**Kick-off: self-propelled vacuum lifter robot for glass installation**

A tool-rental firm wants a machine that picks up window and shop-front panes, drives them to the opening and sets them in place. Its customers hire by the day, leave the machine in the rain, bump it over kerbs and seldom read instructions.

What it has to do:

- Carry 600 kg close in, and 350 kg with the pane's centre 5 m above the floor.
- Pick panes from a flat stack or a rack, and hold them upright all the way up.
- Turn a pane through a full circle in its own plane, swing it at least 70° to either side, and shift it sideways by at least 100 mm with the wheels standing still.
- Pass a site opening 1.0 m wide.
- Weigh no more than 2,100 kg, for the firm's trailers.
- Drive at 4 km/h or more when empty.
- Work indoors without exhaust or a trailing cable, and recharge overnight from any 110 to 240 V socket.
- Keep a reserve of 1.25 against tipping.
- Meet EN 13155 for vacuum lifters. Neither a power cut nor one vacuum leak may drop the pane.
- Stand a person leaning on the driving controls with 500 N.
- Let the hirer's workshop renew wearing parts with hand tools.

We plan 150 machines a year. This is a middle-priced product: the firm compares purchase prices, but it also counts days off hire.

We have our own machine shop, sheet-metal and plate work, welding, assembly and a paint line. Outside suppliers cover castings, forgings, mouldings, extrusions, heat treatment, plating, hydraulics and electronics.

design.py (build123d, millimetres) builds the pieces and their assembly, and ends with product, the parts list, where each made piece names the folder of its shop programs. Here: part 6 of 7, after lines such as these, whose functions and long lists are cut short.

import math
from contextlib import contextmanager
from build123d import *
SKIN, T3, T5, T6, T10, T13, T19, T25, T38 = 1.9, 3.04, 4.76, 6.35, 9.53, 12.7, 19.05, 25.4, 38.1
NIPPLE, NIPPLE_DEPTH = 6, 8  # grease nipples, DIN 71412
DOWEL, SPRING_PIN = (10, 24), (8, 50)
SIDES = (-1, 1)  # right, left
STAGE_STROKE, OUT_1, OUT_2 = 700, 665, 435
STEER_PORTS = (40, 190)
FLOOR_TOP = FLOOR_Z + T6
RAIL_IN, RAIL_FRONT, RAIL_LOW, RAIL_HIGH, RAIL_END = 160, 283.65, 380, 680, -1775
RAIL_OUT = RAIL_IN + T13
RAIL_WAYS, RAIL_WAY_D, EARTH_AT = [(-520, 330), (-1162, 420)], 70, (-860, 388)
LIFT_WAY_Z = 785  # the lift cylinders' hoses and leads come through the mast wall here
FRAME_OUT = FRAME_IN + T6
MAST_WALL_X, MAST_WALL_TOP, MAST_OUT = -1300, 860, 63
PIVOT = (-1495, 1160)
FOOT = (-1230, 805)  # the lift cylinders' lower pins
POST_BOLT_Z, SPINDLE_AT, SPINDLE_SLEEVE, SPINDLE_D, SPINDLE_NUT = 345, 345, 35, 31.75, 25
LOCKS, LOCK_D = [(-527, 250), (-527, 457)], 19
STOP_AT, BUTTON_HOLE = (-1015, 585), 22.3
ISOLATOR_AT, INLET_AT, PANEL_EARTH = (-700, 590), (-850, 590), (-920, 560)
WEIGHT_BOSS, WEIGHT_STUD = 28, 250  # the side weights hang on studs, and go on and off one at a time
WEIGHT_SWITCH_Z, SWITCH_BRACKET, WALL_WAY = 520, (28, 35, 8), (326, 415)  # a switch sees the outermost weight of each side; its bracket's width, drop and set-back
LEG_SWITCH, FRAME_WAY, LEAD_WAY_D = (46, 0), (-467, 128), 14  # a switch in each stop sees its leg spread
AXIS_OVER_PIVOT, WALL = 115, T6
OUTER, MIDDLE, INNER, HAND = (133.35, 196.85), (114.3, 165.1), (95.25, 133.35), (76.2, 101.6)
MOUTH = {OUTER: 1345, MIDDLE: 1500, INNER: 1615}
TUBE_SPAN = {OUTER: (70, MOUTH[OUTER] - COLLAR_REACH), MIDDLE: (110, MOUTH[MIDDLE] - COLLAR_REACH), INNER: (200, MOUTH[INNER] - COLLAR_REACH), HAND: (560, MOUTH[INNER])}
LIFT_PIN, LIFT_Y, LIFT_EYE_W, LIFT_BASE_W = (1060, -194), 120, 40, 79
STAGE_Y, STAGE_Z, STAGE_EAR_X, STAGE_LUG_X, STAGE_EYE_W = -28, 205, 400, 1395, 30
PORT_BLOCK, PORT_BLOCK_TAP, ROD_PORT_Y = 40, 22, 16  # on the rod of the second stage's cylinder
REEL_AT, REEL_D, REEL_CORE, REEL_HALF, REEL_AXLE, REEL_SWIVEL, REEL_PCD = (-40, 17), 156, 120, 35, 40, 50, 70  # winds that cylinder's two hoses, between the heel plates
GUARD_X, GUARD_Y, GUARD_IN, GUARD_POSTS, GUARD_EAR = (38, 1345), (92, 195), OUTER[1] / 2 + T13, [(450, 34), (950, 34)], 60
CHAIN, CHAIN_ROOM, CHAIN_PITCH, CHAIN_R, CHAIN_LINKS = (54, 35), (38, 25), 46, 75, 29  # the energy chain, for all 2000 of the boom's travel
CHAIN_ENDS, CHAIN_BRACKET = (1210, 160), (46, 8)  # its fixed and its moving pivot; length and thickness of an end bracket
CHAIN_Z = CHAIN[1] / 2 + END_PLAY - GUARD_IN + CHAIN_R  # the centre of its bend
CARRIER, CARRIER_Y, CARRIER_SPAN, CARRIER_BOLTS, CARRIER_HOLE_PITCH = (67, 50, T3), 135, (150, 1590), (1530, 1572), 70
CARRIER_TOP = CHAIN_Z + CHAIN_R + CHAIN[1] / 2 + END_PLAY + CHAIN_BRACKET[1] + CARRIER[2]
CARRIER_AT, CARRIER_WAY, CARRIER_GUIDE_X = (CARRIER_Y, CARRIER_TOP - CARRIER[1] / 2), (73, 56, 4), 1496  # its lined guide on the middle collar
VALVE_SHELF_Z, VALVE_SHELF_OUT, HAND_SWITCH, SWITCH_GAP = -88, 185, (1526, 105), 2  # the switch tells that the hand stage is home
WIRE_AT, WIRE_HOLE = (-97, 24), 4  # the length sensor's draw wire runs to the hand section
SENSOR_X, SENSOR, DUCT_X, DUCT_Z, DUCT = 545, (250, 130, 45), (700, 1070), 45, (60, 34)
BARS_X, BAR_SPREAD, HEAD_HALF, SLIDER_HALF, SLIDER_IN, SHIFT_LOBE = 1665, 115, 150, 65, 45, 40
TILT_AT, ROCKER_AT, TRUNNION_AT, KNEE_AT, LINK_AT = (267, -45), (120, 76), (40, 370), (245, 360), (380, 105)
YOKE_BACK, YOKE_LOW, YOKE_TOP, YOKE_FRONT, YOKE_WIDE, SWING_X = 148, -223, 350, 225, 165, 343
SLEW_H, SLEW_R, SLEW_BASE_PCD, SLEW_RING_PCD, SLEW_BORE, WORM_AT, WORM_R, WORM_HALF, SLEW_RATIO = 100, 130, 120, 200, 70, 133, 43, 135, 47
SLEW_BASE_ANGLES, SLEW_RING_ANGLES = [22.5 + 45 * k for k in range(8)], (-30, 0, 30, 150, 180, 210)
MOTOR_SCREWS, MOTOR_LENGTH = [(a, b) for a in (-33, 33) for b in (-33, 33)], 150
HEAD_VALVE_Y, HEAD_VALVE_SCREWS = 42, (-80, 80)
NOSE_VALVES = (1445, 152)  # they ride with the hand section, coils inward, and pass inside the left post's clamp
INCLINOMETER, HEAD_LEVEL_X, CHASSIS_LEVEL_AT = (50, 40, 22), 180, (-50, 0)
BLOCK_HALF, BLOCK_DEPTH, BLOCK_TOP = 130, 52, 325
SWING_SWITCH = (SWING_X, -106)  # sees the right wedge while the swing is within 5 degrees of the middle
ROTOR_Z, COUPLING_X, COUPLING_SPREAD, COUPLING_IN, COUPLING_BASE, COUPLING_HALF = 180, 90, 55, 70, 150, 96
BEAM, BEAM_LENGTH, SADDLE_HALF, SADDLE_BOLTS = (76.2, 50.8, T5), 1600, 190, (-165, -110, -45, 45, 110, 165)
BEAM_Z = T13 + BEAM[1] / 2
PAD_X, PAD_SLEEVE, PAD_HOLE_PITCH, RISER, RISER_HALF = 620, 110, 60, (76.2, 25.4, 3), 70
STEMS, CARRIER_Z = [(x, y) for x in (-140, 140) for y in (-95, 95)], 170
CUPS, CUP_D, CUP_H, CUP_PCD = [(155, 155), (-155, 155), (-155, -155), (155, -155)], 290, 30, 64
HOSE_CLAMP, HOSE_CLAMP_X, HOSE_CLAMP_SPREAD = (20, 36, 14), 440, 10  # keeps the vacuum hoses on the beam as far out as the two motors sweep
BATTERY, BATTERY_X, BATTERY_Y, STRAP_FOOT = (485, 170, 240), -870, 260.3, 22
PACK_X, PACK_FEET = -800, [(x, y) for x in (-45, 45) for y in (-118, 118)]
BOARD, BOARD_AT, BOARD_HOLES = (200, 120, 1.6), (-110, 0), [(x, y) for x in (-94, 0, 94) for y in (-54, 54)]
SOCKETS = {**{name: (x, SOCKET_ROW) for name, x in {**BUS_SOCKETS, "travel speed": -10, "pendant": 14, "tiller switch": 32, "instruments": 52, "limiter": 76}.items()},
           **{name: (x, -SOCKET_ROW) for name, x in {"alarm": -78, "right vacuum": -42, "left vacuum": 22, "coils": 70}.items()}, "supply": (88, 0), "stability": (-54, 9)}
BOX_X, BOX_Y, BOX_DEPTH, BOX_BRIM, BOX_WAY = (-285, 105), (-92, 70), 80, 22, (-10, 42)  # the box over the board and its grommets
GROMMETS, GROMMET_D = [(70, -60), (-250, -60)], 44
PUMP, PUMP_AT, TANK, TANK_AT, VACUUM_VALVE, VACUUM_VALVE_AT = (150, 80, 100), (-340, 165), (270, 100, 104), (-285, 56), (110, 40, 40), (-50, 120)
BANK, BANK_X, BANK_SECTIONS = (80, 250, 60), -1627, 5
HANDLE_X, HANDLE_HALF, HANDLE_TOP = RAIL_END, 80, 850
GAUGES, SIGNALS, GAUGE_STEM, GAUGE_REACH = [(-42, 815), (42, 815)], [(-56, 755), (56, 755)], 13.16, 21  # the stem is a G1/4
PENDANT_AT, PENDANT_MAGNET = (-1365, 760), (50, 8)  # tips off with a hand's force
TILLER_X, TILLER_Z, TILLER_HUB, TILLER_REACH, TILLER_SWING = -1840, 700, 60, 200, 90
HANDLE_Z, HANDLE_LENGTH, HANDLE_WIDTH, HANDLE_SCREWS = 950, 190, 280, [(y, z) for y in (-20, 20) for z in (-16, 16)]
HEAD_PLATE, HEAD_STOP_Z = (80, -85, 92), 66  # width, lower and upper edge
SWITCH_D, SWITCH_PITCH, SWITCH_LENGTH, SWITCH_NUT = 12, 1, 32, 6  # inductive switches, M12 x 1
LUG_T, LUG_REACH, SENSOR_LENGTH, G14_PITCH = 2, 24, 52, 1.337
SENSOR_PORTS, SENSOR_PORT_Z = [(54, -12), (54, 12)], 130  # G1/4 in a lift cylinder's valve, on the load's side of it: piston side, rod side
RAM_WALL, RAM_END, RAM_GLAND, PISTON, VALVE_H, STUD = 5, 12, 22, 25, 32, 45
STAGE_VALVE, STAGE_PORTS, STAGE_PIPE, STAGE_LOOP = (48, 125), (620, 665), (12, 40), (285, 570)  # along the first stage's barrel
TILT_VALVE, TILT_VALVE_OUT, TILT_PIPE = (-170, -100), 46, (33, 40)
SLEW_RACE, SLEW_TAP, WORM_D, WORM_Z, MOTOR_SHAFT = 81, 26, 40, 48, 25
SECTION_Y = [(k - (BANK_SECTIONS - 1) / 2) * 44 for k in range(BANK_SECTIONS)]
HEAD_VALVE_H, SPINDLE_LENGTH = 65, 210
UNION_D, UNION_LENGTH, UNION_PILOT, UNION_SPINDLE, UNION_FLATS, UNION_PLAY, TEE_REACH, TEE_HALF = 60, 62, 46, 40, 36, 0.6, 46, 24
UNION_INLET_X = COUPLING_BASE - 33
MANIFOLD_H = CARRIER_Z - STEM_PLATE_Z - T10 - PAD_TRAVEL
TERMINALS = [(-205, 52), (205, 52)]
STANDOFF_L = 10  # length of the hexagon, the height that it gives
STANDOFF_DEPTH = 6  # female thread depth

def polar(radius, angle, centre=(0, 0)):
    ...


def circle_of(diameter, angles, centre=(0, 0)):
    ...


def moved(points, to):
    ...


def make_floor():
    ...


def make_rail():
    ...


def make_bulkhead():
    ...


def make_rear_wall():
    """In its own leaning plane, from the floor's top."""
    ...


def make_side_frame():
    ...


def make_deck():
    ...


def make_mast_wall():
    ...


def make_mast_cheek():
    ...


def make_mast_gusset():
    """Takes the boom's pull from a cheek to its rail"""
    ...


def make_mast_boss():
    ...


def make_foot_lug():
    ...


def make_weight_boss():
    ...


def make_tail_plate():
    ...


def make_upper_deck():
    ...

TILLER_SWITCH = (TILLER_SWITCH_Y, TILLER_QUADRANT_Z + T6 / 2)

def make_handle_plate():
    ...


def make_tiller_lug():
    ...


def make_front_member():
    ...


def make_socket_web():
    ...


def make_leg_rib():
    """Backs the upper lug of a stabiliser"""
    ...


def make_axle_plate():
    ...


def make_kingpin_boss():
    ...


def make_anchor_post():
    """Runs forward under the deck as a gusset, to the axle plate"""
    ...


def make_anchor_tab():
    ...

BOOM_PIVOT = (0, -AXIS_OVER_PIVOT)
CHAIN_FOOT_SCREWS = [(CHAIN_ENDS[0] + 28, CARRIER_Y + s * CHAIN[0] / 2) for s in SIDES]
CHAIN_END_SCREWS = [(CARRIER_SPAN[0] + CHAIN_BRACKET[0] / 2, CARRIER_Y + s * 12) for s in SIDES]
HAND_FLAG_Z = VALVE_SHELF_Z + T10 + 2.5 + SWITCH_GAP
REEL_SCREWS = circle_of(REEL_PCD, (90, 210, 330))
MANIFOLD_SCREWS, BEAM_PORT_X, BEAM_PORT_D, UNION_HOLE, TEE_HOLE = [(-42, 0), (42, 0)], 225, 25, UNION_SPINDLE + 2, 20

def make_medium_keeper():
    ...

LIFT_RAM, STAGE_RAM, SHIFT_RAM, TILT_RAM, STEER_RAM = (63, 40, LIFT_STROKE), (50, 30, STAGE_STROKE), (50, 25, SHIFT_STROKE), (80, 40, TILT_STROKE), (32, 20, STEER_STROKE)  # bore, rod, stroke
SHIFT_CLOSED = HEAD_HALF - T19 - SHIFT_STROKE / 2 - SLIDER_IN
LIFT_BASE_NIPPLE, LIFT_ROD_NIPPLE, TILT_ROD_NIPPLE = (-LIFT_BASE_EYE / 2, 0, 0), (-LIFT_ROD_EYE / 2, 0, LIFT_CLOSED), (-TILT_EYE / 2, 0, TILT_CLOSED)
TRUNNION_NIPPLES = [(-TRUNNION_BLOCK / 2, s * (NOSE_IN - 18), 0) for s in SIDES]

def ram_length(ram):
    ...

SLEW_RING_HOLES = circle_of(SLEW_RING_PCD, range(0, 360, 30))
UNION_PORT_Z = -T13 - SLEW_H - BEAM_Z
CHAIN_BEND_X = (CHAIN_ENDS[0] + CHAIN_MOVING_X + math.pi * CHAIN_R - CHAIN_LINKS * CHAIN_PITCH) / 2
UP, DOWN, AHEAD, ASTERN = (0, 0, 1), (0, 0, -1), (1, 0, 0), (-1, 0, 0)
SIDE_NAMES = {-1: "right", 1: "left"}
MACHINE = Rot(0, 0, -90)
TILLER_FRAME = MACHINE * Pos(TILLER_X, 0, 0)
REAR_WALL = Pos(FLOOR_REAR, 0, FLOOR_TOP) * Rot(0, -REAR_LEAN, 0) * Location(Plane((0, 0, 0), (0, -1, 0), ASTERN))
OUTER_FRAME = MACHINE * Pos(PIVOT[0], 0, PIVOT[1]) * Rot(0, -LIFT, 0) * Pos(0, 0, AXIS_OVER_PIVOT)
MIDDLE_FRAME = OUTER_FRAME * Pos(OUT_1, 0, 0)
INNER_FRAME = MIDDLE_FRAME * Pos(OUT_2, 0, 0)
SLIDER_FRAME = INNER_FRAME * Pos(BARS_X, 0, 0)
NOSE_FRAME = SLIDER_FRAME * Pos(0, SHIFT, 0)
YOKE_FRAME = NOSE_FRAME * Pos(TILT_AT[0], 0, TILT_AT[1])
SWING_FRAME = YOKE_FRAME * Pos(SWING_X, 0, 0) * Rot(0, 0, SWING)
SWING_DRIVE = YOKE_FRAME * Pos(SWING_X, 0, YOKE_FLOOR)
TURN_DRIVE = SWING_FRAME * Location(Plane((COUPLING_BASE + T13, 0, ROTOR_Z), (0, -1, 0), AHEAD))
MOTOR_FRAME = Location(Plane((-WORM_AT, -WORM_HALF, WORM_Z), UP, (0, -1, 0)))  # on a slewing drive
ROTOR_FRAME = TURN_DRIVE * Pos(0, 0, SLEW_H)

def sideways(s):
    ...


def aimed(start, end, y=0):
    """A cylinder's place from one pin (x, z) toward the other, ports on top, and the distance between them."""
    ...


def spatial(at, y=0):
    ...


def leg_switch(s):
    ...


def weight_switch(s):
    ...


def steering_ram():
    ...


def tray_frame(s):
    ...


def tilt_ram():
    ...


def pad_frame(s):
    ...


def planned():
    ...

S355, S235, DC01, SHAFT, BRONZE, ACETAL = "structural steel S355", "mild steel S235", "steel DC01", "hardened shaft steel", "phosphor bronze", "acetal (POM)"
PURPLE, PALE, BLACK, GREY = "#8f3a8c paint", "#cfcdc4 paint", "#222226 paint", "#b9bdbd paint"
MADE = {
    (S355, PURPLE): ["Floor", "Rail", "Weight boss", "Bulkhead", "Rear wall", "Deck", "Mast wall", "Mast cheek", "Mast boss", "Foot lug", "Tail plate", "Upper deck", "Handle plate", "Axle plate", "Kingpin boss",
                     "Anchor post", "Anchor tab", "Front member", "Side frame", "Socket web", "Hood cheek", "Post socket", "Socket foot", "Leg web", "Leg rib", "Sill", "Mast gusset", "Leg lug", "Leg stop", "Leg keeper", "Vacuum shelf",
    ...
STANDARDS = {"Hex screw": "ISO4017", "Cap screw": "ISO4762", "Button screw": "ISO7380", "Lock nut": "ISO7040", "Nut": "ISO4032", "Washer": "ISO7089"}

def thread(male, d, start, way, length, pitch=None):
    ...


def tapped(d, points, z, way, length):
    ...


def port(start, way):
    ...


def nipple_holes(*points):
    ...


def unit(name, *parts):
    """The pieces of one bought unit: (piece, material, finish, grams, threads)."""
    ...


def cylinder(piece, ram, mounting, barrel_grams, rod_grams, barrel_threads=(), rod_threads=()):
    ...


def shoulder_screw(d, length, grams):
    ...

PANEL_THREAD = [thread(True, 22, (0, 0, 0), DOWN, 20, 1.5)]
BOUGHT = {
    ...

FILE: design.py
    **cylinder("Shift", SHIFT_RAM, "threaded nose", 2000, 1150, [thread(True, 35, (0, 0, 2), UP, T13 + 6, 1.5)], [thread(True, 16, (0, 0, SHIFT_CLOSED), UP, STUD)]),
    **cylinder("Tilt", TILT_RAM, "front trunnion and rod eye with bronze bushes, counterbalance valve", 8600, 5400, nipple_holes(*TRUNNION_NIPPLES), nipple_holes(TILT_ROD_NIPPLE)),
    **cylinder("Steering", STEER_RAM, "eye ends", 1500, 780),
    **unit("spring-return reel for twin hose, 1 m, two-passage swivel, 210 bar", ("Reel stand", "steel", BLACK, 2100, tapped(8, REEL_SCREWS, OUTER[0] / 2, DOWN, 16)), ("Reel drum", "steel", BLACK, 900)),
    **unit(f"energy chain 38 x 25 inside, R {CHAIN_R}, {CHAIN_LINKS} links of {CHAIN_PITCH}, with shelves, end brackets and strain reliefs",
           ("Energy chain", "PA6-GF30", "black plastic", 1050, tapped(5, CHAIN_FOOT_SCREWS, -GUARD_IN, UP, 14)),
           ("Chain end", "steel", BLACK, 230, tapped(6, CHAIN_END_SCREWS, CARRIER_TOP - CARRIER[2], DOWN, CHAIN_BRACKET[1]))),
    **unit("twin hose clamp for 2 x 8, one M6 screw", ("Hose clamp", "PA6", "black plastic", 9)),
    **unit("worm slewing gearbox, 7 inch, heavy duty, 47:1, self-locking, 3.5 kN m, 14 kN m tilting",
           ("Slewing housing", "cast iron", BLACK, 15500, tapped(12, circle_of(SLEW_BASE_PCD, SLEW_BASE_ANGLES), 0, UP, SLEW_TAP) + [thread(False, 8, (a - WORM_AT, -WORM_HALF, WORM_Z + b), (0, 1, 0), 18) for a, b in MOTOR_SCREWS]),
           ("Slewing ring", "steel", BLACK, 9000, tapped(12, SLEW_RING_HOLES, SLEW_H, DOWN, SLEW_TAP)), ("Slewing worm", "steel", "ground steel", 2500)),
    **unit("orbital hydraulic motor 100 cm3, 4-bolt flange, shaft 25, 140 bar", ("Orbital motor", "cast iron", BLACK, 5400), ("Motor shaft", "steel", "ground steel", 600)),
    **unit("hydraulic power pack 24 V 2.2 kW, 5.5 l/min, relief valve 180 bar, 8 l tank, filter, starter solenoid", ("Power pack", "steel", BLACK, 24000)),
    **unit("valve bank, 5 proportional closed-centre sections 24 V 20 W, CAN bus, hand levers, emergency hand pump, G3/8", ("Valve bank", "cast iron", BLACK, 11500)),
    **unit("valve block, 2 proportional closed-centre sections 24 V 20 W, port reliefs, carry-over, CAN bus with a switch input, G1/4", ("Head valves", "aluminium", "aluminium", 3200)),
    **unit("diaphragm vacuum pump 24 V 60 W, 35 l/min, -85 kPa, with intake filter", ("Vacuum pump", "aluminium", "aluminium", 1900)),
    **unit("vacuum tank 2 l with check valve and two-contact vacuum switch", ("Vacuum tank", "steel", BLACK, 1700)),
    **unit("latching 3/2 vacuum solenoid valve, grip and release coils 24 V 8 W, tank port shut when released, with line filter and water trap, G1/4", ("Vacuum valve", "aluminium", "aluminium", 600)),
    **unit("rotary union, 2 passages, long spindle with side outlets, G1/4, vacuum", ("Union body", "aluminium", "aluminium", 380),
           ("Union spindle", "stainless steel 304", "stainless steel", 1700, [port((0, s * UNION_FLATS / 2, UNION_PORT_Z), sideways(-s)) for s in SIDES])),
    **unit("push-in branch tee with long stem, swivelling, G1/4, 8 mm hose", ("Branch tee", "brass", "nickel", 70, [thread(True, GAUGE_STEM, (0, 0, 0), DOWN, 10, G14_PITCH)])),
    **unit("vacuum cup 290, 150 kg, 3 x M8 on 64", ("Cup plate", "aluminium", BLACK, 1400, tapped(8, circle_of(CUP_PCD, (0, 120, 240)), 0, UP, 14)), ("Cup seal", "rubber EPDM", "black rubber", 650)),
    **unit("vacuum manifold, 2 circuits with 2 outlets each, G1/4 push-in fittings", ("Manifold", "aluminium", "aluminium", 330)),
    **unit("panel vacuum gauge 63, -1 to 0 bar, long rear stem G1/4", ("Vacuum gauge", "steel", BLACK, 115, [thread(True, GAUGE_STEM, (0, 0, 0), DOWN, GAUGE_REACH, G14_PITCH)])),
    **unit("push-in fitting, female G1/4, 8 mm hose", ("Gauge fitting", "brass", "nickel", 28, [port((0, 0, 0), UP)])),
    **unit("lead-acid traction battery 12 V 150 Ah, M8 terminals with covers", ("Battery", "PP", "black plastic", 45000)),
    **unit("self-adhesive sponge rubber strip 30 x 10, 360 long", ("Strap pad", "foam", "black rubber", 18)),
    **unit("self-adhesive sponge rubber strip 30 x 4, 120 long", ("Battery packing", "foam", "black rubber", 3)),
    **unit("main contactor 24 V 350 A, coil 12 W", ("Contactor", "PA6", "black plastic", 800)),
    **unit("fuse holder with 350 A main, 30 A charger and 25 A control fuses", ("Main fuse", "PA6", "black plastic", 220)),
    **unit("traction motor controller 24 V 350 A peak with brake output, inhibit input and creep/fast input", ("Traction controller", "aluminium", "black plastic", 2200)),
    **unit("battery charger 110-240 V to 24 V 20 A, sealed, with mains fuse, thermal cut-out and inhibit contact", ("Charger", "aluminium", "aluminium", 3000)),
    **unit("boom length and angle sensor, draw wire 3 m, 24 V, 4-20 mA", ("Boom sensor", "aluminium", BLACK, 1800)),
    **unit("inclinometer, two axes, 24 V, CAN bus, IP67", ("Inclinometer", "aluminium", "black plastic", 120)),
    **unit("instrument panel 24 V with battery meter, three-position key switch (off, vacuum, drive) and start button", ("Instrument panel", "ABS", "black plastic", 380)),
    **unit("emergency stop button 22 mm, 40 mm head, twist release, 2 NC", ("Stop button", "PA6", "red plastic", 56, PANEL_THREAD)),
    **unit("guard for 22 mm emergency stop button", ("Stop guard", "PA6", "yellow plastic", 30)),
    **unit("signal lamp 22 mm, LED, 24 V AC/DC, red, screw terminals", ("Warning lamp", "PA6", "red plastic", 18, PANEL_THREAD)),
    **unit("panel sounder 22 mm, 24 V, 90 dB", ("Sounder", "PA6", "black plastic", 20, PANEL_THREAD)),
    **unit("mains inlet 22 mm, 250 V 10 A, 2 poles and earth, IP67", ("Mains inlet", "PA6", "blue plastic", 30, PANEL_THREAD)),
    **unit("battery isolator switch 24 V 350 A", ("Isolator", "PA6", "red plastic", 260, [thread(True, 22, (0, 0, 0), UP, 14, 1.5)])),
    **unit("panel nut M22 x 1.5", ("Panel nut", "PA6", "black plastic", 3, [thread(False, 22, (0, 0, 0), UP, 6, 1.5)])),
    **unit("tiller head 24 V with throttle, steering rocker and belly switch", ("Drive handle", "ABS", "black plastic", 2100, tapped(6, HANDLE_SCREWS, 0, UP, 10))),
    **unit("inductive proximity switch M12 x 1, 24 V, PNP, flush, range 4, IP67", ("Proximity switch", "brass", "nickel", 25, [thread(True, SWITCH_D, (0, 0, 0), UP, SWITCH_LENGTH, SWITCH_PITCH)])),
    **unit("pendant station 24 V, 8 rockers, two-button release, hard-wired stop button, coiled cord 5 m", ("Pendant", "ABS", "yellow plastic", 450)),
    **unit("weld-on hinge with lugs 10 x 50, riveted pin", ("Hinge pin half", S235, PURPLE, 18), ("Hinge socket half", S235, PURPLE, 11)),
    **unit("cam lock 19 x 16, cam 35, offset forward, keyed alike", ("Lock barrel", "zinc", "chrome", 18, [thread(True, LOCK_D, (0, 0, 0), DOWN, 16, 1)]),
           ("Lock ring", "steel", "zinc steel", 3, [thread(False, LOCK_D, (0, 0, 0), UP, 3, 1)]), ("Lock plug", "zinc", "chrome", 14), ("Lock cam", "steel", "zinc steel", 9)),
    **unit("bow shackle 11 mm, screw pin 12, 1.5 t", ("Shackle", "steel", "zinc steel", 160, [thread(False, 12, (0, 0, -T13 / 2 - 1), DOWN, 12)]),
           ("Shackle pin", "steel", "zinc steel", 45, [thread(True, 12, (0, 0, -T13 - 14), DOWN, 12)])),
    **unit("ball lock pin 12 x 105, long T handle, stainless, 62 kN double shear", ("Leg lock", "stainless steel 304", BLACK, 150)),
    **unit("ball lock pin 12 x 85, T handle, stainless, 62 kN double shear", ("Tiller lock", "stainless steel 304", BLACK, 115)),
    **unit("ball lock pin 16 x 125, T handle, stainless, 110 kN double shear", ("Hand lock", "stainless steel 304", BLACK, 290)),
    **unit("rubber grommet for a 44 hole in 6.35 plate, bore 40", ("Grommet", "rubber EPDM", "black rubber", 6)),
    **unit("rubber grommet for a 70 hole in 12.7 plate, bore 66", ("Rail grommet", "rubber NBR", "black rubber", 12)),
    **unit("rubber grommet for a 14 hole in 6.35 plate, bore 10", ("Frame grommet", "rubber EPDM", "black rubber", 2)),
    **unit("rubber grommet for a 14 hole in 4.76 plate, bore 10", ("Wall grommet", "rubber EPDM", "black rubber", 2)),
    **unit("polyurethane edging strip for 4.76 plate, 250 long", ("Guide liner", "TPU", "black plastic", 8)),
    **unit("rubber edging strip for 12.7 plate, 475 long", ("Mast liner", "rubber NBR", "black rubber", 24)),
    **unit("rubber edging strip for 6.35 plate, 615 long", ("Wide deck liner", "rubber NBR", "black rubber", 21)),
    **unit("rubber edging strip for 6.35 plate, 305 long", ("Narrow deck liner", "rubber NBR", "black rubber", 11)),
    **unit("earth ring terminal M6 with toothed washer, 2.5 mm2", ("Earth lug", "brass", "nickel", 3)),
    **unit("grease nipple M6 x 1, DIN 71412 A", ("Grease nipple", "steel", "zinc steel", 3, [thread(True, NIPPLE, (0, 0, 0), DOWN, 5)])),
    **unit("pressure sensor 0-250 bar, 4-20 mA, G1/4", ("Pressure sensor", "stainless steel 304", "stainless steel", 80, [thread(True, GAUGE_STEM, (0, 0, 0), DOWN, 12, G14_PITCH)])),
    **unit("blanking plug G1/4 with seal", ("Port plug", "steel", "zinc steel", 18, [thread(True, GAUGE_STEM, (0, 0, 0), DOWN, 12, G14_PITCH)])),
    **unit("ribbed tube end plug for 76.2 x 50.8 x 3.4", ("Post plug", "LDPE", "black plastic", 28)),
    **unit("levelling foot M16 x 300, base 90, 800 kg, spindle cut to 210", ("Clamp foot", "steel", "zinc steel", 740, [thread(True, 16, (0, 0, 0), DOWN, SPINDLE_LENGTH)])),
    **unit("tapped clamping lever M16, lever 108 mm, zinc", ("Clamp lever", "zinc", "zinc steel", 230, [thread(False, 16, (0, 0, 0), UP, 24)])),
    **unit("slotted lock nut KM7, M35 x 1.5", ("Ram nut", "steel", "blackened steel", 65, [thread(False, 35, (0, 0, 0), UP, 8, 1.5)])),
    **unit("male-female hexagon standoff M3 x 10 + 6, 5.5 across flats, brass", ("Standoff", "brass", "brass", 2, [thread(True, 3, (0, 0, -0.75), DOWN, 5.25), thread(False, 3, (0, 0, STANDOFF_L), DOWN, STANDOFF_DEPTH)])),
    **unit("shoulder screw 12 x 40, M10, ISO 7379, 12.9", ("Axle screw", "alloy steel 12.9", "blackened steel", 58, [thread(True, 10, (0, 0, -3), DOWN, 13)])),
    **shoulder_screw(16, 20, 80), **shoulder_screw(16, 25, 88),
    "Weight stud": {"bought": f"ROD M20x{WEIGHT_STUD}", "finish": "zinc steel"},
    "Dowel pin": {"bought": f"ISO2338 {DOWEL[0]}x{DOWEL[1]}", "finish": "ground steel"},
    "Thin nut": {"bought": "ISO4035 M12x1", "finish": "zinc steel"},
    "Pendant magnet": {"bought": "MAGNET 50x8", "finish": "nickel"},
    "Pane": {"bought": "toughened glass 2700 x 1200 x 12", "material": "glass", "finish": "clear", "grams": 97000, "prop": True},
}


def piece_list(plan):
    made = {name: {"folder": name.lower().replace(" ", "_"), "material": material, "finish": finish} for (material, finish), names in MADE.items() for name in names}
    made["Spindle nut"]["threads"] = [thread(False, 16, (0, 0, 0), UP, SPINDLE_NUT)]
    made["Weight boss"]["threads"] = [thread(False, 20, (0, 0, 0), UP, WEIGHT_BOSS)]
    fasteners = {name: {"bought": name.replace(kind, standard), "finish": "zinc steel"} for name in plan.places for kind, standard in STANDARDS.items() if name.startswith(f"{kind} M")}
    return {**made, **BOUGHT, **fasteners}


# ================================================================ cables and hoses
RUBBER, RED, BLUE, ORANGE, GREEN = "black rubber", "red plastic", "blue plastic", "orange plastic", "green plastic"
POWER_D, SIGNAL_D, HOSE_D, THIN_HOSE_D, VACUUM_D, WIRE_D = 13, 6, 11, 9, 8, 1.5  # the power cables are 50 mm2
FERRULE, HEEL_ELBOWS, HEEL_ELBOW_Y = (16, 45), [(-85, 250), (0, 250)], -98
# The five lines to the head: two hoses, two vacuum lines and the bus. Where each crosses the boom's pivot, how high it lies on the guard's wall, and its place in the chain
FEED_LANES = [(120, 8, -13, -6), (133, -18, -1, -6), (145, -34, 13, 5), (155, -45, 13, -5), (164, -5, -7, 5)]
NOSE_VALVE_TOP, NOSE_VALVE_FRONT, YOKE_VALVE_Z = VALVE_SHELF_Z + T10 + HEAD_VALVE_H, NOSE_VALVES[0] + HEAD_VALVE_SCREWS[1] + 12, YOKE_LOW - 42


def on(body, frame, *points):
    return [(body, (frame * Pos(*point)).position) for point in points]


def fixed(*points):
    return on("chassis", MACHINE, *points)


def line(d, finish, *runs):
    """A cable or hose through the points of its runs; it leaves each point along the mean of the two chords."""
    spots = sum(runs, [])
    chords = [(b - a).normalized() for (_, a), (_, b) in zip(spots, spots[1:])]
    ways = [chords[0], *[(p + q).normalized() for p, q in zip(chords, chords[1:])], chords[-1]]
    return {"d": d, "finish": finish, "through": [[body, [round(v, 1) for v in point], [round(v, 3) for v in way]] for (body, point), way in zip(spots, ways)]}

def power_cables():
    post, y = FLOOR_TOP + BATTERY[2] + 14, BATTERY_Y - TERMINALS[0][1]
    rear, front = BATTERY_X + TERMINALS[0][0], BATTERY_X + TERMINALS[1][0]
    pack = FLOOR_TOP + 215
    cables = [
        line(POWER_D, RUBBER, fixed((rear, -y, post), (rear - 12, -y, post + 18), (-1145, -205, 405), (RAIL_WAYS[1][0], -180, 420), (RAIL_WAYS[1][0], -150, 420), (RAIL_WAYS[1][0], 150, 420), (RAIL_WAYS[1][0], 180, 420), (-1145, 205, 405), (rear - 12, y, post + 18), (rear, y, post))),
        line(POWER_D, RED, fixed((front, -y, post), (front, -y, post + 20), (-635, -200, 428), (-635, -200, 452))),
        line(POWER_D, RED, fixed((-575, -200, 452), (-575, -200, 425), (-540, -205, 365), (-520, -165, 345), (-520, 165, 345), (-525, 225, 375), (-545, 275, 500), (-630, 272, 575), (-688, 282, 580), (-688, 307.8, 580))),
        line(POWER_D, RED, fixed((-712, 307.8, 598), (-712, 280, 602), (-712, 250, 665), (-700, 170, 692), (-640, -170, 692), (-620, -222, 660), (-620, -225, 630), (-620, -225, 605))),
        line(POWER_D, RED, fixed((-590, -225, 605), (-590, -225, 630), (-590, -222, 660), (-590, -170, 692), (-600, 170, 692), (-610, 212, 665), (-610, 214, 645), (-610, 214, 620))),
        line(POWER_D, RED, fixed((-590, -245, 545), (-590, -245, 515), (-555, -240, 390), (-535, -200, 325), (-535, -160, 325), (-570, -80, 370), (-620, -20, 372), (-625, -10, 348), (-625, -10, pack))),
        line(POWER_D, RUBBER, fixed((front, y, post), (front, y, post + 25), (front, y, 445), (front, y, 470))),
        line(POWER_D, RUBBER, fixed((-635, 225, 470), (-635, 228, 440), (-575, 230, 385), (-535, 200, 325), (-535, 160, 325), (-550, 80, 335), (-560, 10, 325), (-560, 0, 302), (-560, 0, FLOOR_TOP + 170))),
        line(7, RUBBER, fixed((INLET_AT[0], FRAME_OUT + SKIN - 40, INLET_AT[1]), (INLET_AT[0], 295, INLET_AT[1]), (-860, 270, 640), (-880, 225, 655), (-880, 220, 640), (-880, 220, 620))),
        line(7, RUBBER, fixed((-850, 220, 470), (-850, 220, 445), (-780, 235, 400), (-690, 225, 385), (front - 6, y + 4, post))),
        line(7, RED, fixed((-900, 220, 470), (-900, 220, 440), (-945, 200, 440), (-945, 160, 447), (-800, -100, 455)), grommet(0)[::-1], box_way(1, 0), fixed((-668, -208, 490), (-650, -200, 482))),
    ]
    (panel_x, panel_z), (rail_x, rail_z), inside = PANEL_EARTH, EARTH_AT, FRAME_OUT - 2.5
    cables += [  # earth, from the inlet to the panel's stud and on to the chassis'
        line(4, GREEN, fixed((INLET_AT[0], FRAME_OUT + SKIN - 40, INLET_AT[1] - 6), (-855, 295, 580), (-910, 305, 578), (-965, 335, 568), (-962, inside - 1, panel_z), (panel_x - LUG_REACH, inside, panel_z))),
        line(4, GREEN, fixed((panel_x - LUG_REACH, inside - 1, panel_z), (-965, 340, 552), (-975, 290, 470), (-955, 215, 400), (-915, RAIL_OUT + 5, rail_z), (rail_x - LUG_REACH, RAIL_OUT + 2.5, rail_z))),
    ]
    for k, (z, drop) in enumerate(((305, 0), (318, 14), (331, 28))):  # the motor's three phases
        cables.append(line(10, ORANGE, fixed((-570, 200 + k * 14, 500), (-545, 200 + k * 14, 495), (-505, 205 + k * 14, 420), (-503, 200, z + 8), (-503, 160, z + 8), (-490, 90, z - 15), (-450, 5 - drop, 290), (-290, -20 - drop, 290), (-250, -20 - drop, 290))))
    return cables


def board_lead(socket, *runs, pole=0):
    x, y = moved([SOCKETS[socket]], (BOARD_AT[0], BOARD_AT[1] + pole))[0]
    top = T6 + STANDOFF_L + BOARD[2]
    return line(SIGNAL_D, RUBBER, on("chassis", MACHINE * tray_frame(-1), (x, y, top), (x, y, top + 14), (x, y - math.copysign(9, y), top + 28), (x, y - math.copysign(24, y), top + 32)), *runs)


def grommet(which, k=None):
    """The k-th lead's way in through the tray, to between the rails."""
    x, y = GROMMETS[which] if k is None else polar(14 if k < 10 else 7, 36 * k, GROMMETS[which])
    return on("chassis", MACHINE * tray_frame(-1), (x, y + 26, 50), (x, y + 6, 44), (x, y, 22), (x, y, -25))


def box_way(end, k):
    """The k-th lead's way out through the rear (-1) or the front end of the board's box."""
    x, (y, z) = BOX_X[end > 0], polar(10, 120 * k - 90, BOX_WAY)
    return on("chassis", MACHINE * tray_frame(-1), (x - end * 20, y, T6 + z), (x + end * 14, y, T6 + z))


def aft(s, k):
    """The k-th line's way through the mast wall and along the rail."""
    y, z = s * (92 + 14 * (k % 3)), 500 + 16 * (k // 3)
    return fixed((-1250, y, z), (-1340, y, z), (-1480, y, z))


def forward(k):
    y, z = -70 + 10 * k, 575
    return fixed((-620, y - 20, 530), (-480, y, z), (-400, y, z))


def feed(k):
    """The k-th line's way across the boom's pivot, along the guard's wall, through the energy chain and along the carrier."""
    y, z, across_, out = FEED_LANES[k]
    wall, inside, radius, mouth = GUARD_Y[1] - 11, CARRIER_Y + across_, CHAIN_R + out, CHAIN_ENDS[0] + CHAIN_BRACKET[0]
    low, high = CHAIN_Z - radius, CHAIN_Z + radius
    turn = math.hypot(wall - inside, z - low) / 2
    bend = [polar(radius, a, (CHAIN_BEND_X, CHAIN_Z)) for a in range(270, 89, -30)]
    return (fixed((-1575, y - 15, 900), (PIVOT[0] - 8, y, PIVOT[1] - 50))
            + on("outer", OUTER_FRAME, (40, y, 32 - AXIS_OVER_PIVOT), (170, wall, z), (220, wall, z), (mouth - 25, wall, z),
                 *[(mouth + turn * ahead_, (wall + inside + part * (wall - inside)) / 2, (z + low + part * (z - low)) / 2) for part, ahead_ in circle_of(2, range(0, 181, 45))],
                 (mouth - 25, inside, low), (CHAIN_BEND_X + 20, inside, low), *[(x, inside, up) for x, up in bend], (CHAIN_BEND_X + 20, inside, high))
            + on("hand", INNER_FRAME, (CARRIER_GUIDE_X - 10, inside, high), (CARRIER_GUIDE_X + 10, inside, high)))


def to_nose_valves(k, y, z):
    """Down out of the carrier, and back into the front of the valve block."""
    _, _, across_, out = FEED_LANES[k]
    inside, high = CARRIER_Y + across_, CHAIN_Z + CHAIN_R + out
    turn = [polar((high - z) / 2, a, (NOSE_VALVE_FRONT + 12, (high + z) / 2)) for a in range(90, -91, -45)]
    return on("hand", INNER_FRAME, *[(x, inside + (y - inside) * n * n / 16, up) for n, (x, up) in enumerate(turn)], (NOSE_VALVE_FRONT, y, z))


LIFT_TOP = (MACHINE.inverse() * OUTER_FRAME * Pos(spatial(LIFT_PIN))).position


def lift_barrel(s, *points):
    return on(f"{SIDE_NAMES[s]} lift barrel", MACHINE * aimed(FOOT, (LIFT_TOP.X, LIFT_TOP.Z), s * LIFT_Y)[0], *points)


def lift_valve(s, z):
    """Into the inner face of a lift cylinder's counterbalance valve."""
    return lift_barrel(s, (52, s * 60, z), (52, s * 22, z))


def through_mast(y, z):
    """Between the mast's cheeks, through its wall, and across the axis of the lift cylinders' feet."""
    return fixed((MAST_WALL_X - 35, y, z), (MAST_WALL_X + 15, y, z))


def round_the_nose(y, z, lean):
    """Outside the side shift's travel, and on to the tilt's axis."""
    x, up = polar(80, 180 - lean, TILT_AT)
    return on("hand", SLIDER_FRAME, (-40, 238, z)) + on("nose", NOSE_FRAME, (x, y, up))


def over_the_yoke(x, z):
    """Up the yoke's left side, over its roof, and across the swing's axis."""
    return on("yoke", YOKE_FRAME, (x, 170, 200), (x, 170, z - 75), (x + 8, 130, z - 3), (SWING_X - 55, 9, z)) + on("swing", SWING_FRAME, (55, -5, z))


def to_lift_sensor(s, lane, x, y):
    """It ends in an angled plug."""
    tip = SENSOR_PORT_Z - SENSOR_LENGTH + 4
    return (fixed((-1505, s * 85 + lane, 630), (-1455, s * 75 + lane, 695), (-1410, s * 55, 695 + abs(lane))) + through_mast(lane, LIFT_WAY_Z - 5)
            + lift_barrel(s, (-5, s * LIFT_Y - lane, 15), (25, s * (LIFT_Y - 10) - lane, 70), (x + 6 - s * y / 2, y + s * 35, tip), (x + 2, y + s * 5, tip)))


def to_tiller(y, z, end):
    """Over the handle plate and across the tiller's axis, where it only twists."""
    return (fixed((-1660, y, 560), (-1735, y, 650), (-1738, y, 700), (-1742, y, 800), (-1752, y, 862), (-1785, y, 882))
            + on("tiller", TILLER_FRAME, (0, 35 + y, 895), (0, 100, z - 15), (0, end - 30, z), (0, end, z)))


def ferrule(run):
    """The steel sleeve on the end of a hose that comes by this run."""
    (body, before), (_, end) = run[-2:]
    return line(FERRULE[0], "zinc steel", [(body, end + (before - end).normalized() * FERRULE[1]), (body, end)])


def signal_cables():
    shelf, valve_z, block_x, block_top = RAIL_LOW + T6, YOKE_VALVE_Z, NOSE_VALVES[0], NOSE_VALVE_TOP
    to_pendant = lambda y: fixed((-1540, 62 - y, 610), (-1545, 62 - y, 660), (-1545, 62 - y, 715), (-1510, 110, 738 + y), (-1470, 185 + y, 715), (-1410, 208 + y, 686), (-1372, 211 + y, 682))
    from_left_stop = lambda n: fixed((STOP_AT[0] - 6, 309.7, STOP_AT[1] - n), (-1030, 285, 575 - n), (-1130, 235, 470 - n), (-1165 - n, 200, 440 - n), (-1165 - n, 180, 438 - n), (-1165 - n, 150, 440 - n), (-1195, 120, 520 + n))
    switch_x, switch_y = HAND_SWITCH
    cables = [
        board_lead("supply", box_way(1, 1), fixed((-668, -215, 505), (-640, -200, 488))),
        board_lead("supply", grommet(0, 9), fixed((-680, -50, 440), (-590, -15, 380), (-568, -8, 310), (-568, -8, FLOOR_TOP + 170)), pole=-6),  # return
        board_lead("coils", box_way(1, 2), fixed((-670, -232, 560), (-640, -235, 575))),
        board_lead("instruments", box_way(-1, 1), fixed((-1130, -250, 540), (-1095, -282, 548), (-900, -285, 565), (-850, -295, 588), (-845, -316.7, 590))),
        board_lead("coils", box_way(-1, 2), fixed((-1132, -245, 555), (-1095, -275, 580), (-1035, -280, 585), (STOP_AT[0], -292, STOP_AT[1]), (STOP_AT[0], -309.7, STOP_AT[1])), pole=5),
        line(SIGNAL_D, RUBBER, fixed((STOP_AT[0] + 5, -309.7, STOP_AT[1]), (-1010, -288, 592), (-1025, -255, 665), (-1030, -160, 695), (-1030, 160, 695), (-1030, 250, 670), (STOP_AT[0], 288, 590), (STOP_AT[0], 309.7, STOP_AT[1]))),
        line(SIGNAL_D, RUBBER, from_left_stop(0), aft(1, 11), to_pendant(7)),
        line(SIGNAL_D, RUBBER, from_left_stop(6), aft(1, 14), to_tiller(8, HANDLE_Z + HEAD_STOP_Z, TILLER_REACH + T6 - 47)),
        line(22, RUBBER, fixed((-1372, 215, 682), (-1345, 250, 660), (-1335, 265, 540), (-1340, 235, 475), (-1345, 200, 540), (PENDANT_AT[0], 200, 650), (PENDANT_AT[0], 200, PENDANT_AT[1] - 65))),  # the pendant's coiled cord
        line(SIGNAL_D, RUBBER, fixed((-835, 205, 470), (-835, 205, 445), (-780, 207, 432), (-725, 205, 445), (-725, 205, 470))),  # no driving while the charger has mains
        board_lead("valve bank", grommet(1, 0), aft(-1, 0), fixed((-1545, -120, 600), (-1550, -120, 690), (-1565, -118, 715), (BANK_X + BANK[0] / 2, -118, 718))),
        board_lead("handle", grommet(1, 1), aft(-1, 1), fixed((-1600, -80, 520)), to_tiller(0, HANDLE_Z, TILLER_REACH + T6)),
        board_lead("tiller switch", grommet(1, 8), aft(-1, 6), fixed((-1640, -80, 575), (-1712, -24, 650), (-1716, -22, 690), (-1724, -24, 716), (HANDLE_X + 1 + SWITCH_LENGTH, *TILLER_SWITCH))),
        board_lead("pendant", grommet(1, 4), fixed((-1130, 0, 500)), aft(1, 9), to_pendant(0)),
        board_lead("limiter", grommet(1, 5), aft(-1, 4), to_lift_sensor(-1, -20, *SENSOR_PORTS[0])),
        *[board_lead("limiter", grommet(1, k), fixed((-1130, 0, 540)), aft(1, way), to_lift_sensor(1, lane, *at), pole=-3) for k, way, lane, at in zip((9, None), (12, 13), (19, 27), SENSOR_PORTS)],
        board_lead("limiter", grommet(1, 6), aft(-1, 5), fixed((-1555, -75, 600), (-1558, -75, 720), (-1545, -28, 885)),
                   on("outer", OUTER_FRAME, (-48, -25, -160), (-110, -36, -105), (-165, -80, -45), (-140, -110, 25), (-40, -112, 90), (170, -100, 125), (370, -95, 40), (SENSOR_X - SENSOR[0] / 2, -92, 25)), pole=3),
        line(WIRE_D, "stainless steel", on("outer", OUTER_FRAME, (SENSOR_X + SENSOR[0] / 2, *WIRE_AT)), on("hand", INNER_FRAME, (MOUTH[INNER] + T13, *WIRE_AT))),  # the draw wire
        board_lead("head valves", grommet(1, 7), fixed((-1130, 0, 520)), aft(1, 10), fixed((-1550, 128, 610), (-1555, 128, 720)), feed(4), to_nose_valves(4, 133, block_top - 24)),
        line(SIGNAL_D, RUBBER, on("hand", INNER_FRAME, (switch_x, switch_y, HAND_FLAG_Z - SWITCH_GAP - SWITCH_LENGTH), (switch_x - 3, switch_y + 3, -122), (1500, 130, -135), (block_x + 32, 152, -105), (block_x + 32, 152, block_top - 45))),
        line(SIGNAL_D, RUBBER, on("hand", INNER_FRAME, (block_x + 5, 168, block_top), (block_x + 15, 194, 30), (1520, 198, 135)), round_the_nose(228, 166, 55),
             on("yoke", YOKE_FRAME, (40, 222, -15), (150, 180, -235), (200, 95, valve_z), (222, 56, valve_z), (SWING_X - 92, 52, valve_z))),
        line(SIGNAL_D, RUBBER, on("yoke", YOKE_FRAME, (283, HEAD_VALVE_Y + 24, valve_z + 12), (283, 108, valve_z + 12), (228, 180, -225), (189, 170, -50), (189, 170, 280), (186, 158, 390), (HEAD_LEVEL_X, 90, 398),
                                  (HEAD_LEVEL_X, INCLINOMETER[0] / 2, YOKE_TOP + T13 + 15))),
        line(SIGNAL_D, RUBBER, on("yoke", YOKE_FRAME, (HEAD_LEVEL_X + INCLINOMETER[1] / 2, -10, YOKE_TOP + T13 + 12), (235, -20, YOKE_TOP + 25), (SWING_X - 45, -85, YOKE_TOP + 45), (SWING_X - 12, -100, YOKE_TOP + 52),
                                  (*SWING_SWITCH, BLOCK_TOP + T13 + T10 + SWITCH_GAP + SWITCH_LENGTH))),  # the swing's switch, on a spare core of that lead
        board_lead("inclinometer", grommet(0, 8), forward(6), fixed((-200, 0, 565), (-70, 0, 490), (*CHASSIS_LEVEL_AT, shelf + 50), (*CHASSIS_LEVEL_AT, shelf + INCLINOMETER[2]))),
        board_lead("coils", grommet(0, 0), fixed((-690, -60, 420), (-655, 10, 360), (-655, 10, FLOOR_TOP + 215)), pole=-5),
        board_lead("traction", grommet(0, 1), fixed((-700, 0, 470), (-690, 150, 447), (-690, 195, 445), (-700, 205, 455), (-700, 205, 470))),
        board_lead("travel speed", grommet(0, 10), fixed((-708, 0, 474), (-680, 150, 447), (-678, 195, 445), (-685, 205, 455), (-685, 205, 470))),
        line(SIGNAL_D, RUBBER, fixed((-570, 215, 530), (-535, 215, 525), (-490, 205, 420), (-495, 195, 310), (-510, 160, 303), (-495, 90, 270), (-450, -60, 270), (-290, -70, 275), (-250, -70, 275))),  # brake and speed sensor
    ]
    for k, (s, (y, z)) in enumerate(zip(SIDES, SIGNALS)):
        socket, (way_x, way_z) = f"{SIDE_NAMES[s]} vacuum", FRAME_WAY
        to_rear_wall = grommet(1, 10) + fixed((-1130, -40, 440), (-1172, 120, 402), (-1172, 185, 402), (-1190, 250, 460)) if s > 0 else box_way(-1, 0) + fixed((-1160, -235, 520))
        cables += [
            board_lead("stability", grommet(0, 13 + 4 * k), fixed((-690, -90 - 10 * k, 440), (-570, s * 95, 345), (-530, s * 140, 308), (-528, s * 190, 306), (-505, s * 235, 250), (way_x - 5, s * 295, way_z + 15), (way_x, s * 330, way_z),
                                                                  (way_x, s * 358, way_z), (-445, s * 380, 124), (-425, s * 402, 118)),
                       on("chassis", MACHINE * leg_switch(s), (0, 0, SWITCH_LENGTH + 15), (0, 0, SWITCH_LENGTH)), pole=2 * s),
            board_lead("stability", to_rear_wall, on("chassis", MACHINE * REAR_WALL, *[(-s * WALL_WAY[0], WALL_WAY[1], out) for out in (-35, -12, 15)]),
                       on("chassis", MACHINE * weight_switch(s), (0, 0, SWITCH_LENGTH + 15), (0, 0, SWITCH_LENGTH)), pole=2 * s),
            board_lead("alarm", grommet(1, 2 + k), aft(-1, 2 + k), fixed((-1640, -85 + 10 * k, 560), (-1724, s * 50, 650), (-1726, s * 42, 700), (-1722, s * 28, 742), (-1708, s * 34, 764), (-1706, s * 50, 760), (-1718, y, z), (HANDLE_X + 42, y, z)), pole=2 * s),
            board_lead(socket, grommet(0, 2 + k), forward(7 * k), fixed((-385, s * 130, 530), (-385, s * PUMP_AT[1], 480), (-385, s * PUMP_AT[1], shelf + 64)), pole=5),
            board_lead(socket, grommet(0, 4 + k), forward(2 + 7 * k), fixed((-260, s * TANK_AT[1], 570), (-225, s * TANK_AT[1], 555), (-225, s * TANK_AT[1], shelf + TANK[2] + 42))),
            board_lead(socket, grommet(0, 6 + k), forward(4 + 7 * k), fixed((-180, s * 90, 570), (-80, s * VACUUM_VALVE_AT[1], 505), (-78, s * VACUUM_VALVE_AT[1], shelf + VACUUM_VALVE[2] + 40)), pole=-5),
        ]
    return cables


def bank_port(section, k, lean=0):
    x, top = BANK_X + 2 + 24 * k, RAIL_HIGH + T6 + BANK[2]
    return fixed((x, SECTION_Y[section], top), (x + 4, SECTION_Y[section] + lean, top + 45))


def chassis_hoses(k, s):
    """One of each pair: pack to bank, bank to a lift cylinder, from that to the other, and bank to the steering."""
    port = STEER_PORTS[k]
    return [
        line(13, RUBBER, fixed((PACK_X, 25 + 30 * k, FLOOR_TOP + 185), (PACK_X, 25 + 30 * k, 345), (-900, 70 + 20 * k, 395), (-1080, 95 + 20 * k, 470)), aft(1, k), fixed((-1545, 80 + 18 * k, 590), (-1548, 80 + 18 * k, 680), (-1562, 80 + 18 * k, 714), (BANK_X + BANK[0] / 2, 80 + 18 * k, 718))),
        line(HOSE_D, RUBBER, bank_port(0, k), fixed((-1570 + 10 * k, -70, 835 - 15 * k), (-1505, 7 * s - 18, 825 - 15 * k), (-1420, 7 * s, 802)), through_mast(7 * s, LIFT_WAY_Z + 15),
             lift_barrel(s, (-5, s * (LIFT_Y - 7), 45), (35, s * (LIFT_Y - 15), 120)), lift_valve(s, 150)),
        ferrule(lift_valve(s, 150)),
        line(HOSE_D, RUBBER, lift_valve(-1, 178 + 20 * k)[::-1], lift_valve(1, 178 + 20 * k)),
        line(HOSE_D, RUBBER, bank_port(3, k), fixed((-1575 + 14 * k, 35 - 14 * k, 815), (-1548 - 14 * k, 20, 760), (-1560, 20 * s, 680), (-1610, 15 * s, 540), (-1650 + 20 * k, -10, 420)),
             on("steering barrel", MACHINE * steering_ram()[0], (45, 135, port + 30 - 30 * k), (6, 72, port), (0, 34, port))),
    ]


STAGE_FRAME = OUTER_FRAME * aimed((STAGE_LUG_X + OUT_1, STAGE_Z), (STAGE_EAR_X, STAGE_Z), STAGE_Y)[0]


def stage_hoses(k, s):
    """One of each pair: round the heel to the first stage's cylinder, and by the reel to the second's."""
    (x, z), top, port = HEEL_ELBOWS[k], STAGE_RAM[0] / 2 + RAM_WALL + 22, sum(STAGE_PORTS) / 2
    heel = lambda *points: on("outer", OUTER_FRAME, *[(along, HEEL_ELBOW_Y, up) for along, up in points])
    elbow = on("middle", STAGE_FRAME, (top + 105, 9 * s - 15, port + 65), (top + 85, 9 * s - 10, port + 20), (top + 45, 9 * s, port), (top, 9 * s, port))
    bow = [polar(r - inward * k, a, BOOM_PIVOT) for r, a, inward in ((205, 225, 0), (140, 228, 14), (145, 192, 14), (175, 162, 14), (200, 138, 14))]  # straightens as the boom comes down, and leaves 90 to spare
    wound = [(n, *polar((REEL_CORE + THIN_HOSE_D) / 2 + 1, 30 * n - 60, REEL_AT)) for n in range(12)]  # two and a half turns with the boom closed
    swivel = [polar(REEL_SWIVEL / 2 + out, 235 + 35 * k, REEL_AT) for out in (35, 0)]
    return [
        line(HOSE_D, (BLUE, ORANGE)[k], bank_port(1, k, -22), heel(*bow, (x - 15 - 20 * k, 70 - 5 * k), (x, z - 130))),
        line(FERRULE[0], "zinc steel", heel((x, z - 130), (x, z - 35), (x + 10, z - 10), (x + 35, z))),
        line(HOSE_D, RUBBER, heel((x + 35, z), (x + 80, z)), on("outer", OUTER_FRAME, (220, -90, 200 - 13 * k), (420, -85, 160 + 13 * k), (590, -82 + 13 * k, 200), (645, -68 + 13 * k, 320), (650, -48 + 13 * k, 480), (780, -45 + 12 * k, 535)), elbow[:1]),
        line(FERRULE[0], "zinc steel", elbow),
        line(THIN_HOSE_D, RUBBER, bank_port(2, k), fixed((-1548 + 14 * k, -6 * s, 885)), on("outer", OUTER_FRAME, (-48, -6 * s, -160), (-68 + 18 * k, -38, -85), *[(along, -44 - 5 * n, up) for n, (along, up) in enumerate(swivel)])),
        line(THIN_HOSE_D, RUBBER, on("outer", OUTER_FRAME, *[(along, s * (REEL_HALF - 7 - THIN_HOSE_D * n / 12), up) for n, along, up in wound], (15, s * 19, -38)),
             on("middle", MIDDLE_FRAME, *[(TUBE_SPAN[MIDDLE][0] - back, s * ROD_PORT_Y, 0) for back in (25, 0)])),
    ]


def head_hoses(k, s):
    """One of each pair: bank to the nose's valves and on to the yoke's, and from those to the shift, the tilt, the swing and the rotation."""
    x, top, valve_z, port, motor = NOSE_VALVES[0], NOSE_VALVE_TOP, YOKE_VALVE_Z, TILT_VALVE[0] + 20 + 25 * k, 55 + 30 * k
    to_yoke = on("yoke", YOKE_FRAME, (35, 215 + 15 * k, -30), (185 - 20 * k, 212 + 14 * k, -205), (325 - 48 * k, 190 - 10 * k, -285 + 5 * k), (372 - 85 * k, 120, valve_z), (367 - 92 * k, HEAD_VALVE_Y + 24, valve_z))
    to_swing = on("yoke", SWING_DRIVE * MOTOR_FRAME, (0, 95, motor), (0, 48, motor))
    under_yoke = [(155 - 17 * k, -50, -290), (130 - 14 * k, -165 - 30 * k, -300), (75, -WORM_HALF - motor, -210)]  # they rise outside the shift frame, which comes close as the head tilts down
    return [
        line(HOSE_D, RUBBER, bank_port(4, k), feed(k), to_nose_valves(k, 140 + 22 * k, top - 11)),
        line(13, RUBBER, on("hand", INNER_FRAME, (x + 32 + 24 * k, 165, top), (x + 42 + 24 * k, 194, 30), (1530 + 14 * k, 198, 118 - 18 * k)), round_the_nose(220 + 15 * k, 150 - 18 * k, 45), to_yoke),
        ferrule(to_yoke),
        line(THIN_HOSE_D, RUBBER, on("hand", INNER_FRAME, (NOSE_VALVE_FRONT, 165 - 20 * k, top - 35), (NOSE_VALVE_FRONT + 30 + 6 * k, 172 - 18 * k, top - 35), (1590 + 12 * k, 205 - 10 * k, -40)),
             on("hand", SLIDER_FRAME, (-64, 265, 9 * s - 30), (-30, 286, 9 * s - 8), (-2, 252, 9 * s), (0, 220, 9 * s), (0, ram_length(SHIFT_RAM) - SLIDER_IN, 9 * s))),
        line(HOSE_D, RUBBER, on("hand", INNER_FRAME, (x - 55 + 24 * k, 165, top), (x - 55 + 24 * k, 195, 30), (1385 + 18 * k, 194, 115), (1325 + 16 * k, 165, 190), (1265 + 14 * k, 132, 300), (1245 + 14 * k, 126, 405), (1290 + 8 * k, 135, 485 - 12 * k), (1385, 175, 485 - 14 * k)),
             on("tilt barrel", NOSE_FRAME * tilt_ram()[0], (5 + 12 * k, 175 + 6 * k, port + 65), (50, 105, port + 50), (62, TILT_VALVE_OUT, port))),
        line(THIN_HOSE_D, RUBBER, on("yoke", YOKE_FRAME, (SWING_X - 92, 28 + 11 * k, valve_z - 10), (215, 20 + 11 * k, valve_z - 8), *under_yoke), to_swing),
        ferrule(to_swing),
        line(THIN_HOSE_D, RUBBER, on("yoke", YOKE_FRAME, (295 + 20 * k, HEAD_VALVE_Y + 24, valve_z + 12), (295 + 20 * k, 110, valve_z + 12), (240 + 11 * k, 180, -225), (200 + 11 * k, 170, -50)), over_the_yoke(200 + 11 * k, 442 + 12 * k),
             on("swing", TURN_DRIVE * MOTOR_FRAME, (-55, -128, motor + 50 - 14 * k), (-4, -80, motor + 4), (0, -48, motor))),
    ]


def hydraulic_hoses():
    (x, y), (start, end) = STAGE_PIPE, STAGE_LOOP
    loop = line(THIN_HOSE_D, RUBBER, on("middle", STAGE_FRAME, (x, y, start), (x + 18, y - 5, start + 35), (90, 0, start + 100), (100, -5, end - 65), (x + 25, y - 5, end - 30), (x, y, end)))
    return [*[hose for hoses in (chassis_hoses, stage_hoses, head_hoses) for k, s in enumerate(SIDES) for hose in hoses(k, s)], loop]


def vacuum_hoses():
    shelf, hoses = RAIL_LOW + T6, []
    for k, (s, colour) in enumerate(zip(SIDES, (RED, RUBBER))):
        tank, valve = s * TANK_AT[1], s * VACUUM_VALVE_AT[1]
        back = lambda n: fixed((10 + 12 * n, valve, shelf + 22), (45 + 12 * n, valve * 0.8, 450), (-20, s * (30 + 10 * n), 545), (-400, 60 + 10 * k, 595 - 10 * n), (-500, 60 + 10 * k, 595 - 10 * n), (-1100, 95 + 12 * k, 560 - 14 * n))
        hoses += [
            line(VACUUM_D, colour, fixed((-302, s * PUMP_AT[1], shelf + PUMP[2]), (-302, s * 160, 515), (-310, s * 105, 535), (-315, tank, 515), (-315, tank, shelf + TANK[2]))),
            line(VACUUM_D, colour, fixed((-150, tank, shelf + 54), (-120, tank, shelf + 54), (-65, s * 70, shelf + 26), (-55, s * 85, shelf + 22), (-55, valve - s * 20, shelf + 22))),
            line(VACUUM_D, colour, fixed((5, valve - s * 8, shelf + 22)), back(1), aft(1, 3 + k), fixed((-1660, 60, 560), (-1728, 14 * s, 650), (-1728, 14 * s, 700), (-1726, 16 * s, 750), (-1704, 32 * s, 795), (-1714, *GAUGES[k]), (HANDLE_X + T10 + 28, *GAUGES[k]))),
            line(VACUUM_D, RUBBER, fixed((5, valve + s * 8, shelf + 22)), back(0), aft(1, 6 + k), fixed((-1562, 112 + 10 * k, 610), (-1570, 112 + 10 * k, 690), (-1572, 112 + 10 * k, 780)), feed(2 + k),
                 on("hand", INNER_FRAME, (1545 - 6 * k, 152, 36 - 8 * k), (1572, 185, 22 - 10 * k), (1595 + 6 * k, 222, 62 - 10 * k)), round_the_nose(208, 105 - 12 * k, 30 - 8 * k),
                 on("yoke", YOKE_FRAME, (48 + 4 * k, 188, 8 - 10 * k), (150 + 10 * k, 174, 110)), over_the_yoke(166 + 10 * k, 418 + 10 * k),
                 on("swing", SWING_FRAME, (130, 5 * s - 10, 412 + 8 * k), (176, 6 * s - 10, 363), (136, 9 * s, 303), (UNION_INLET_X, 12 * s, 250), (UNION_INLET_X, 12 * s, ROTOR_Z + UNION_D / 2 - 2))),
        ]
        # The loops hang outside the clamps, further out than the motors and the yoke reach as the frame turns
        inlet, held, wall = CARRIER_Z - MANIFOLD_H + 14, BEAM_Z + s * HOSE_CLAMP_SPREAD, (BEAM[0] + HOSE_CLAMP[2]) / 2
        loops = {1: [(510, 56 + 6 * k, held - 30), (560, 70 + 12 * k, -70), (670 + 30 * k, 70 + 12 * k, -75), (785 + 45 * k, 68 + 10 * k, 30 - 20 * k), (812 + 26 * k, 35 + 10 * k, 115)],
                 -1: [(-500 - 10 * k, -58, held - 35), (-510 - 10 * k, -90, -85), (-565, -110 - 10 * k, -160), (-650, -110 - 10 * k, -160), (-690 - 10 * k, -105, -80), (-660 - 12 * k, -95, 30), (-632 - 14 * k, -82, 110)]}
        inlets = {1: [(PAD_X + 32 + out, 12 + 5 * s, inlet) for out in (110, 0)], -1: [(-PAD_X + 7 - 14 * k, -22 - out, inlet) for out in (25, 0)]}
        for end in SIDES:
            way, tee = end * BEAM_PORT_X, -s * (UNION_FLATS / 2 + TEE_REACH)
            through_beam = [(way + end * x, end * y, BEAM_Z) for x, y in ((-9, -55), (0, -34), (0, -15), (0, 15), (0, 34), (9, 55))] if s == end else []
            along = [(way + end * 35, end * 64, held), *[(end * (HOSE_CLAMP_X + x), end * wall, held) for x in (-90, -30, 12, 30)]]
            hoses.append(line(VACUUM_D, colour, on("rotor", ROTOR_FRAME, (end * TEE_HALF, tee, BEAM_Z), (way - end * 32, tee, BEAM_Z), *through_beam, *along, *loops[end]), on("pads", ROTOR_FRAME, *inlets[end])))
        barb = CARRIER_Z + T10 - 24
        for x, y in CUPS:
            start = (math.copysign(21, x), math.copysign(22, y))
            middle = (math.copysign(60, x), 0.7 * y)
            hoses.append(line(VACUUM_D, RUBBER, on("pads", pad_frame(s), (*start, inlet), (*middle, inlet - 12), ((middle[0] + 4 * x) / 5, (middle[1] + 4 * y) / 5, inlet - 16), (x, y, barb - 14), (x, y, barb))))
    return hoses


if __name__ == "__main__":
    plan = planned()

    def copies(name, piece):
        return [place * piece for place in plan.places[name]]

    assembly = Compound(children=[
        *copies("Floor", make_floor()),  # Floor
        *copies("Rail", make_rail()),  # Rail
        *copies("Weight boss", make_weight_boss()),  # Weight boss
        *copies("Bulkhead", make_bulkhead()),  # Bulkhead
        *copies("Rear wall", make_rear_wall()),  # Rear wall
        *copies("Deck", make_deck()),  # Deck
        *copies("Mast wall", make_mast_wall()),  # Mast wall
        *copies("Mast cheek", make_mast_cheek()),  # Mast cheek
        *copies("Mast boss", make_mast_boss()),  # Mast boss
        *copies("Mast gusset", make_mast_gusset()),  # Mast gusset
        *copies("Foot lug", make_foot_lug()),  # Foot lug
        *copies("Medium keeper", make_medium_keeper()),  # Medium keeper
        *copies("Tail plate", make_tail_plate()),  # Tail plate
        *copies("Upper deck", make_upper_deck()),  # Upper deck
        *copies("Handle plate", make_handle_plate()),  # Handle plate
        *copies("Tiller lug", make_tiller_lug()),  # Tiller lug
        *copies("Axle plate", make_axle_plate()),  # Axle plate
        *copies("Kingpin boss", make_kingpin_boss()),  # Kingpin boss
        *copies("Anchor post", make_anchor_post()),  # Anchor post
        *copies("Anchor tab", make_anchor_tab()),  # Anchor tab
        *copies("Front member", make_front_member()),  # Front member
        *copies("Leg rib", make_leg_rib()),  # Leg rib
        *copies("Side frame", make_side_frame()),  # Side frame
        *copies("Socket web", make_socket_web()),  # Socket web
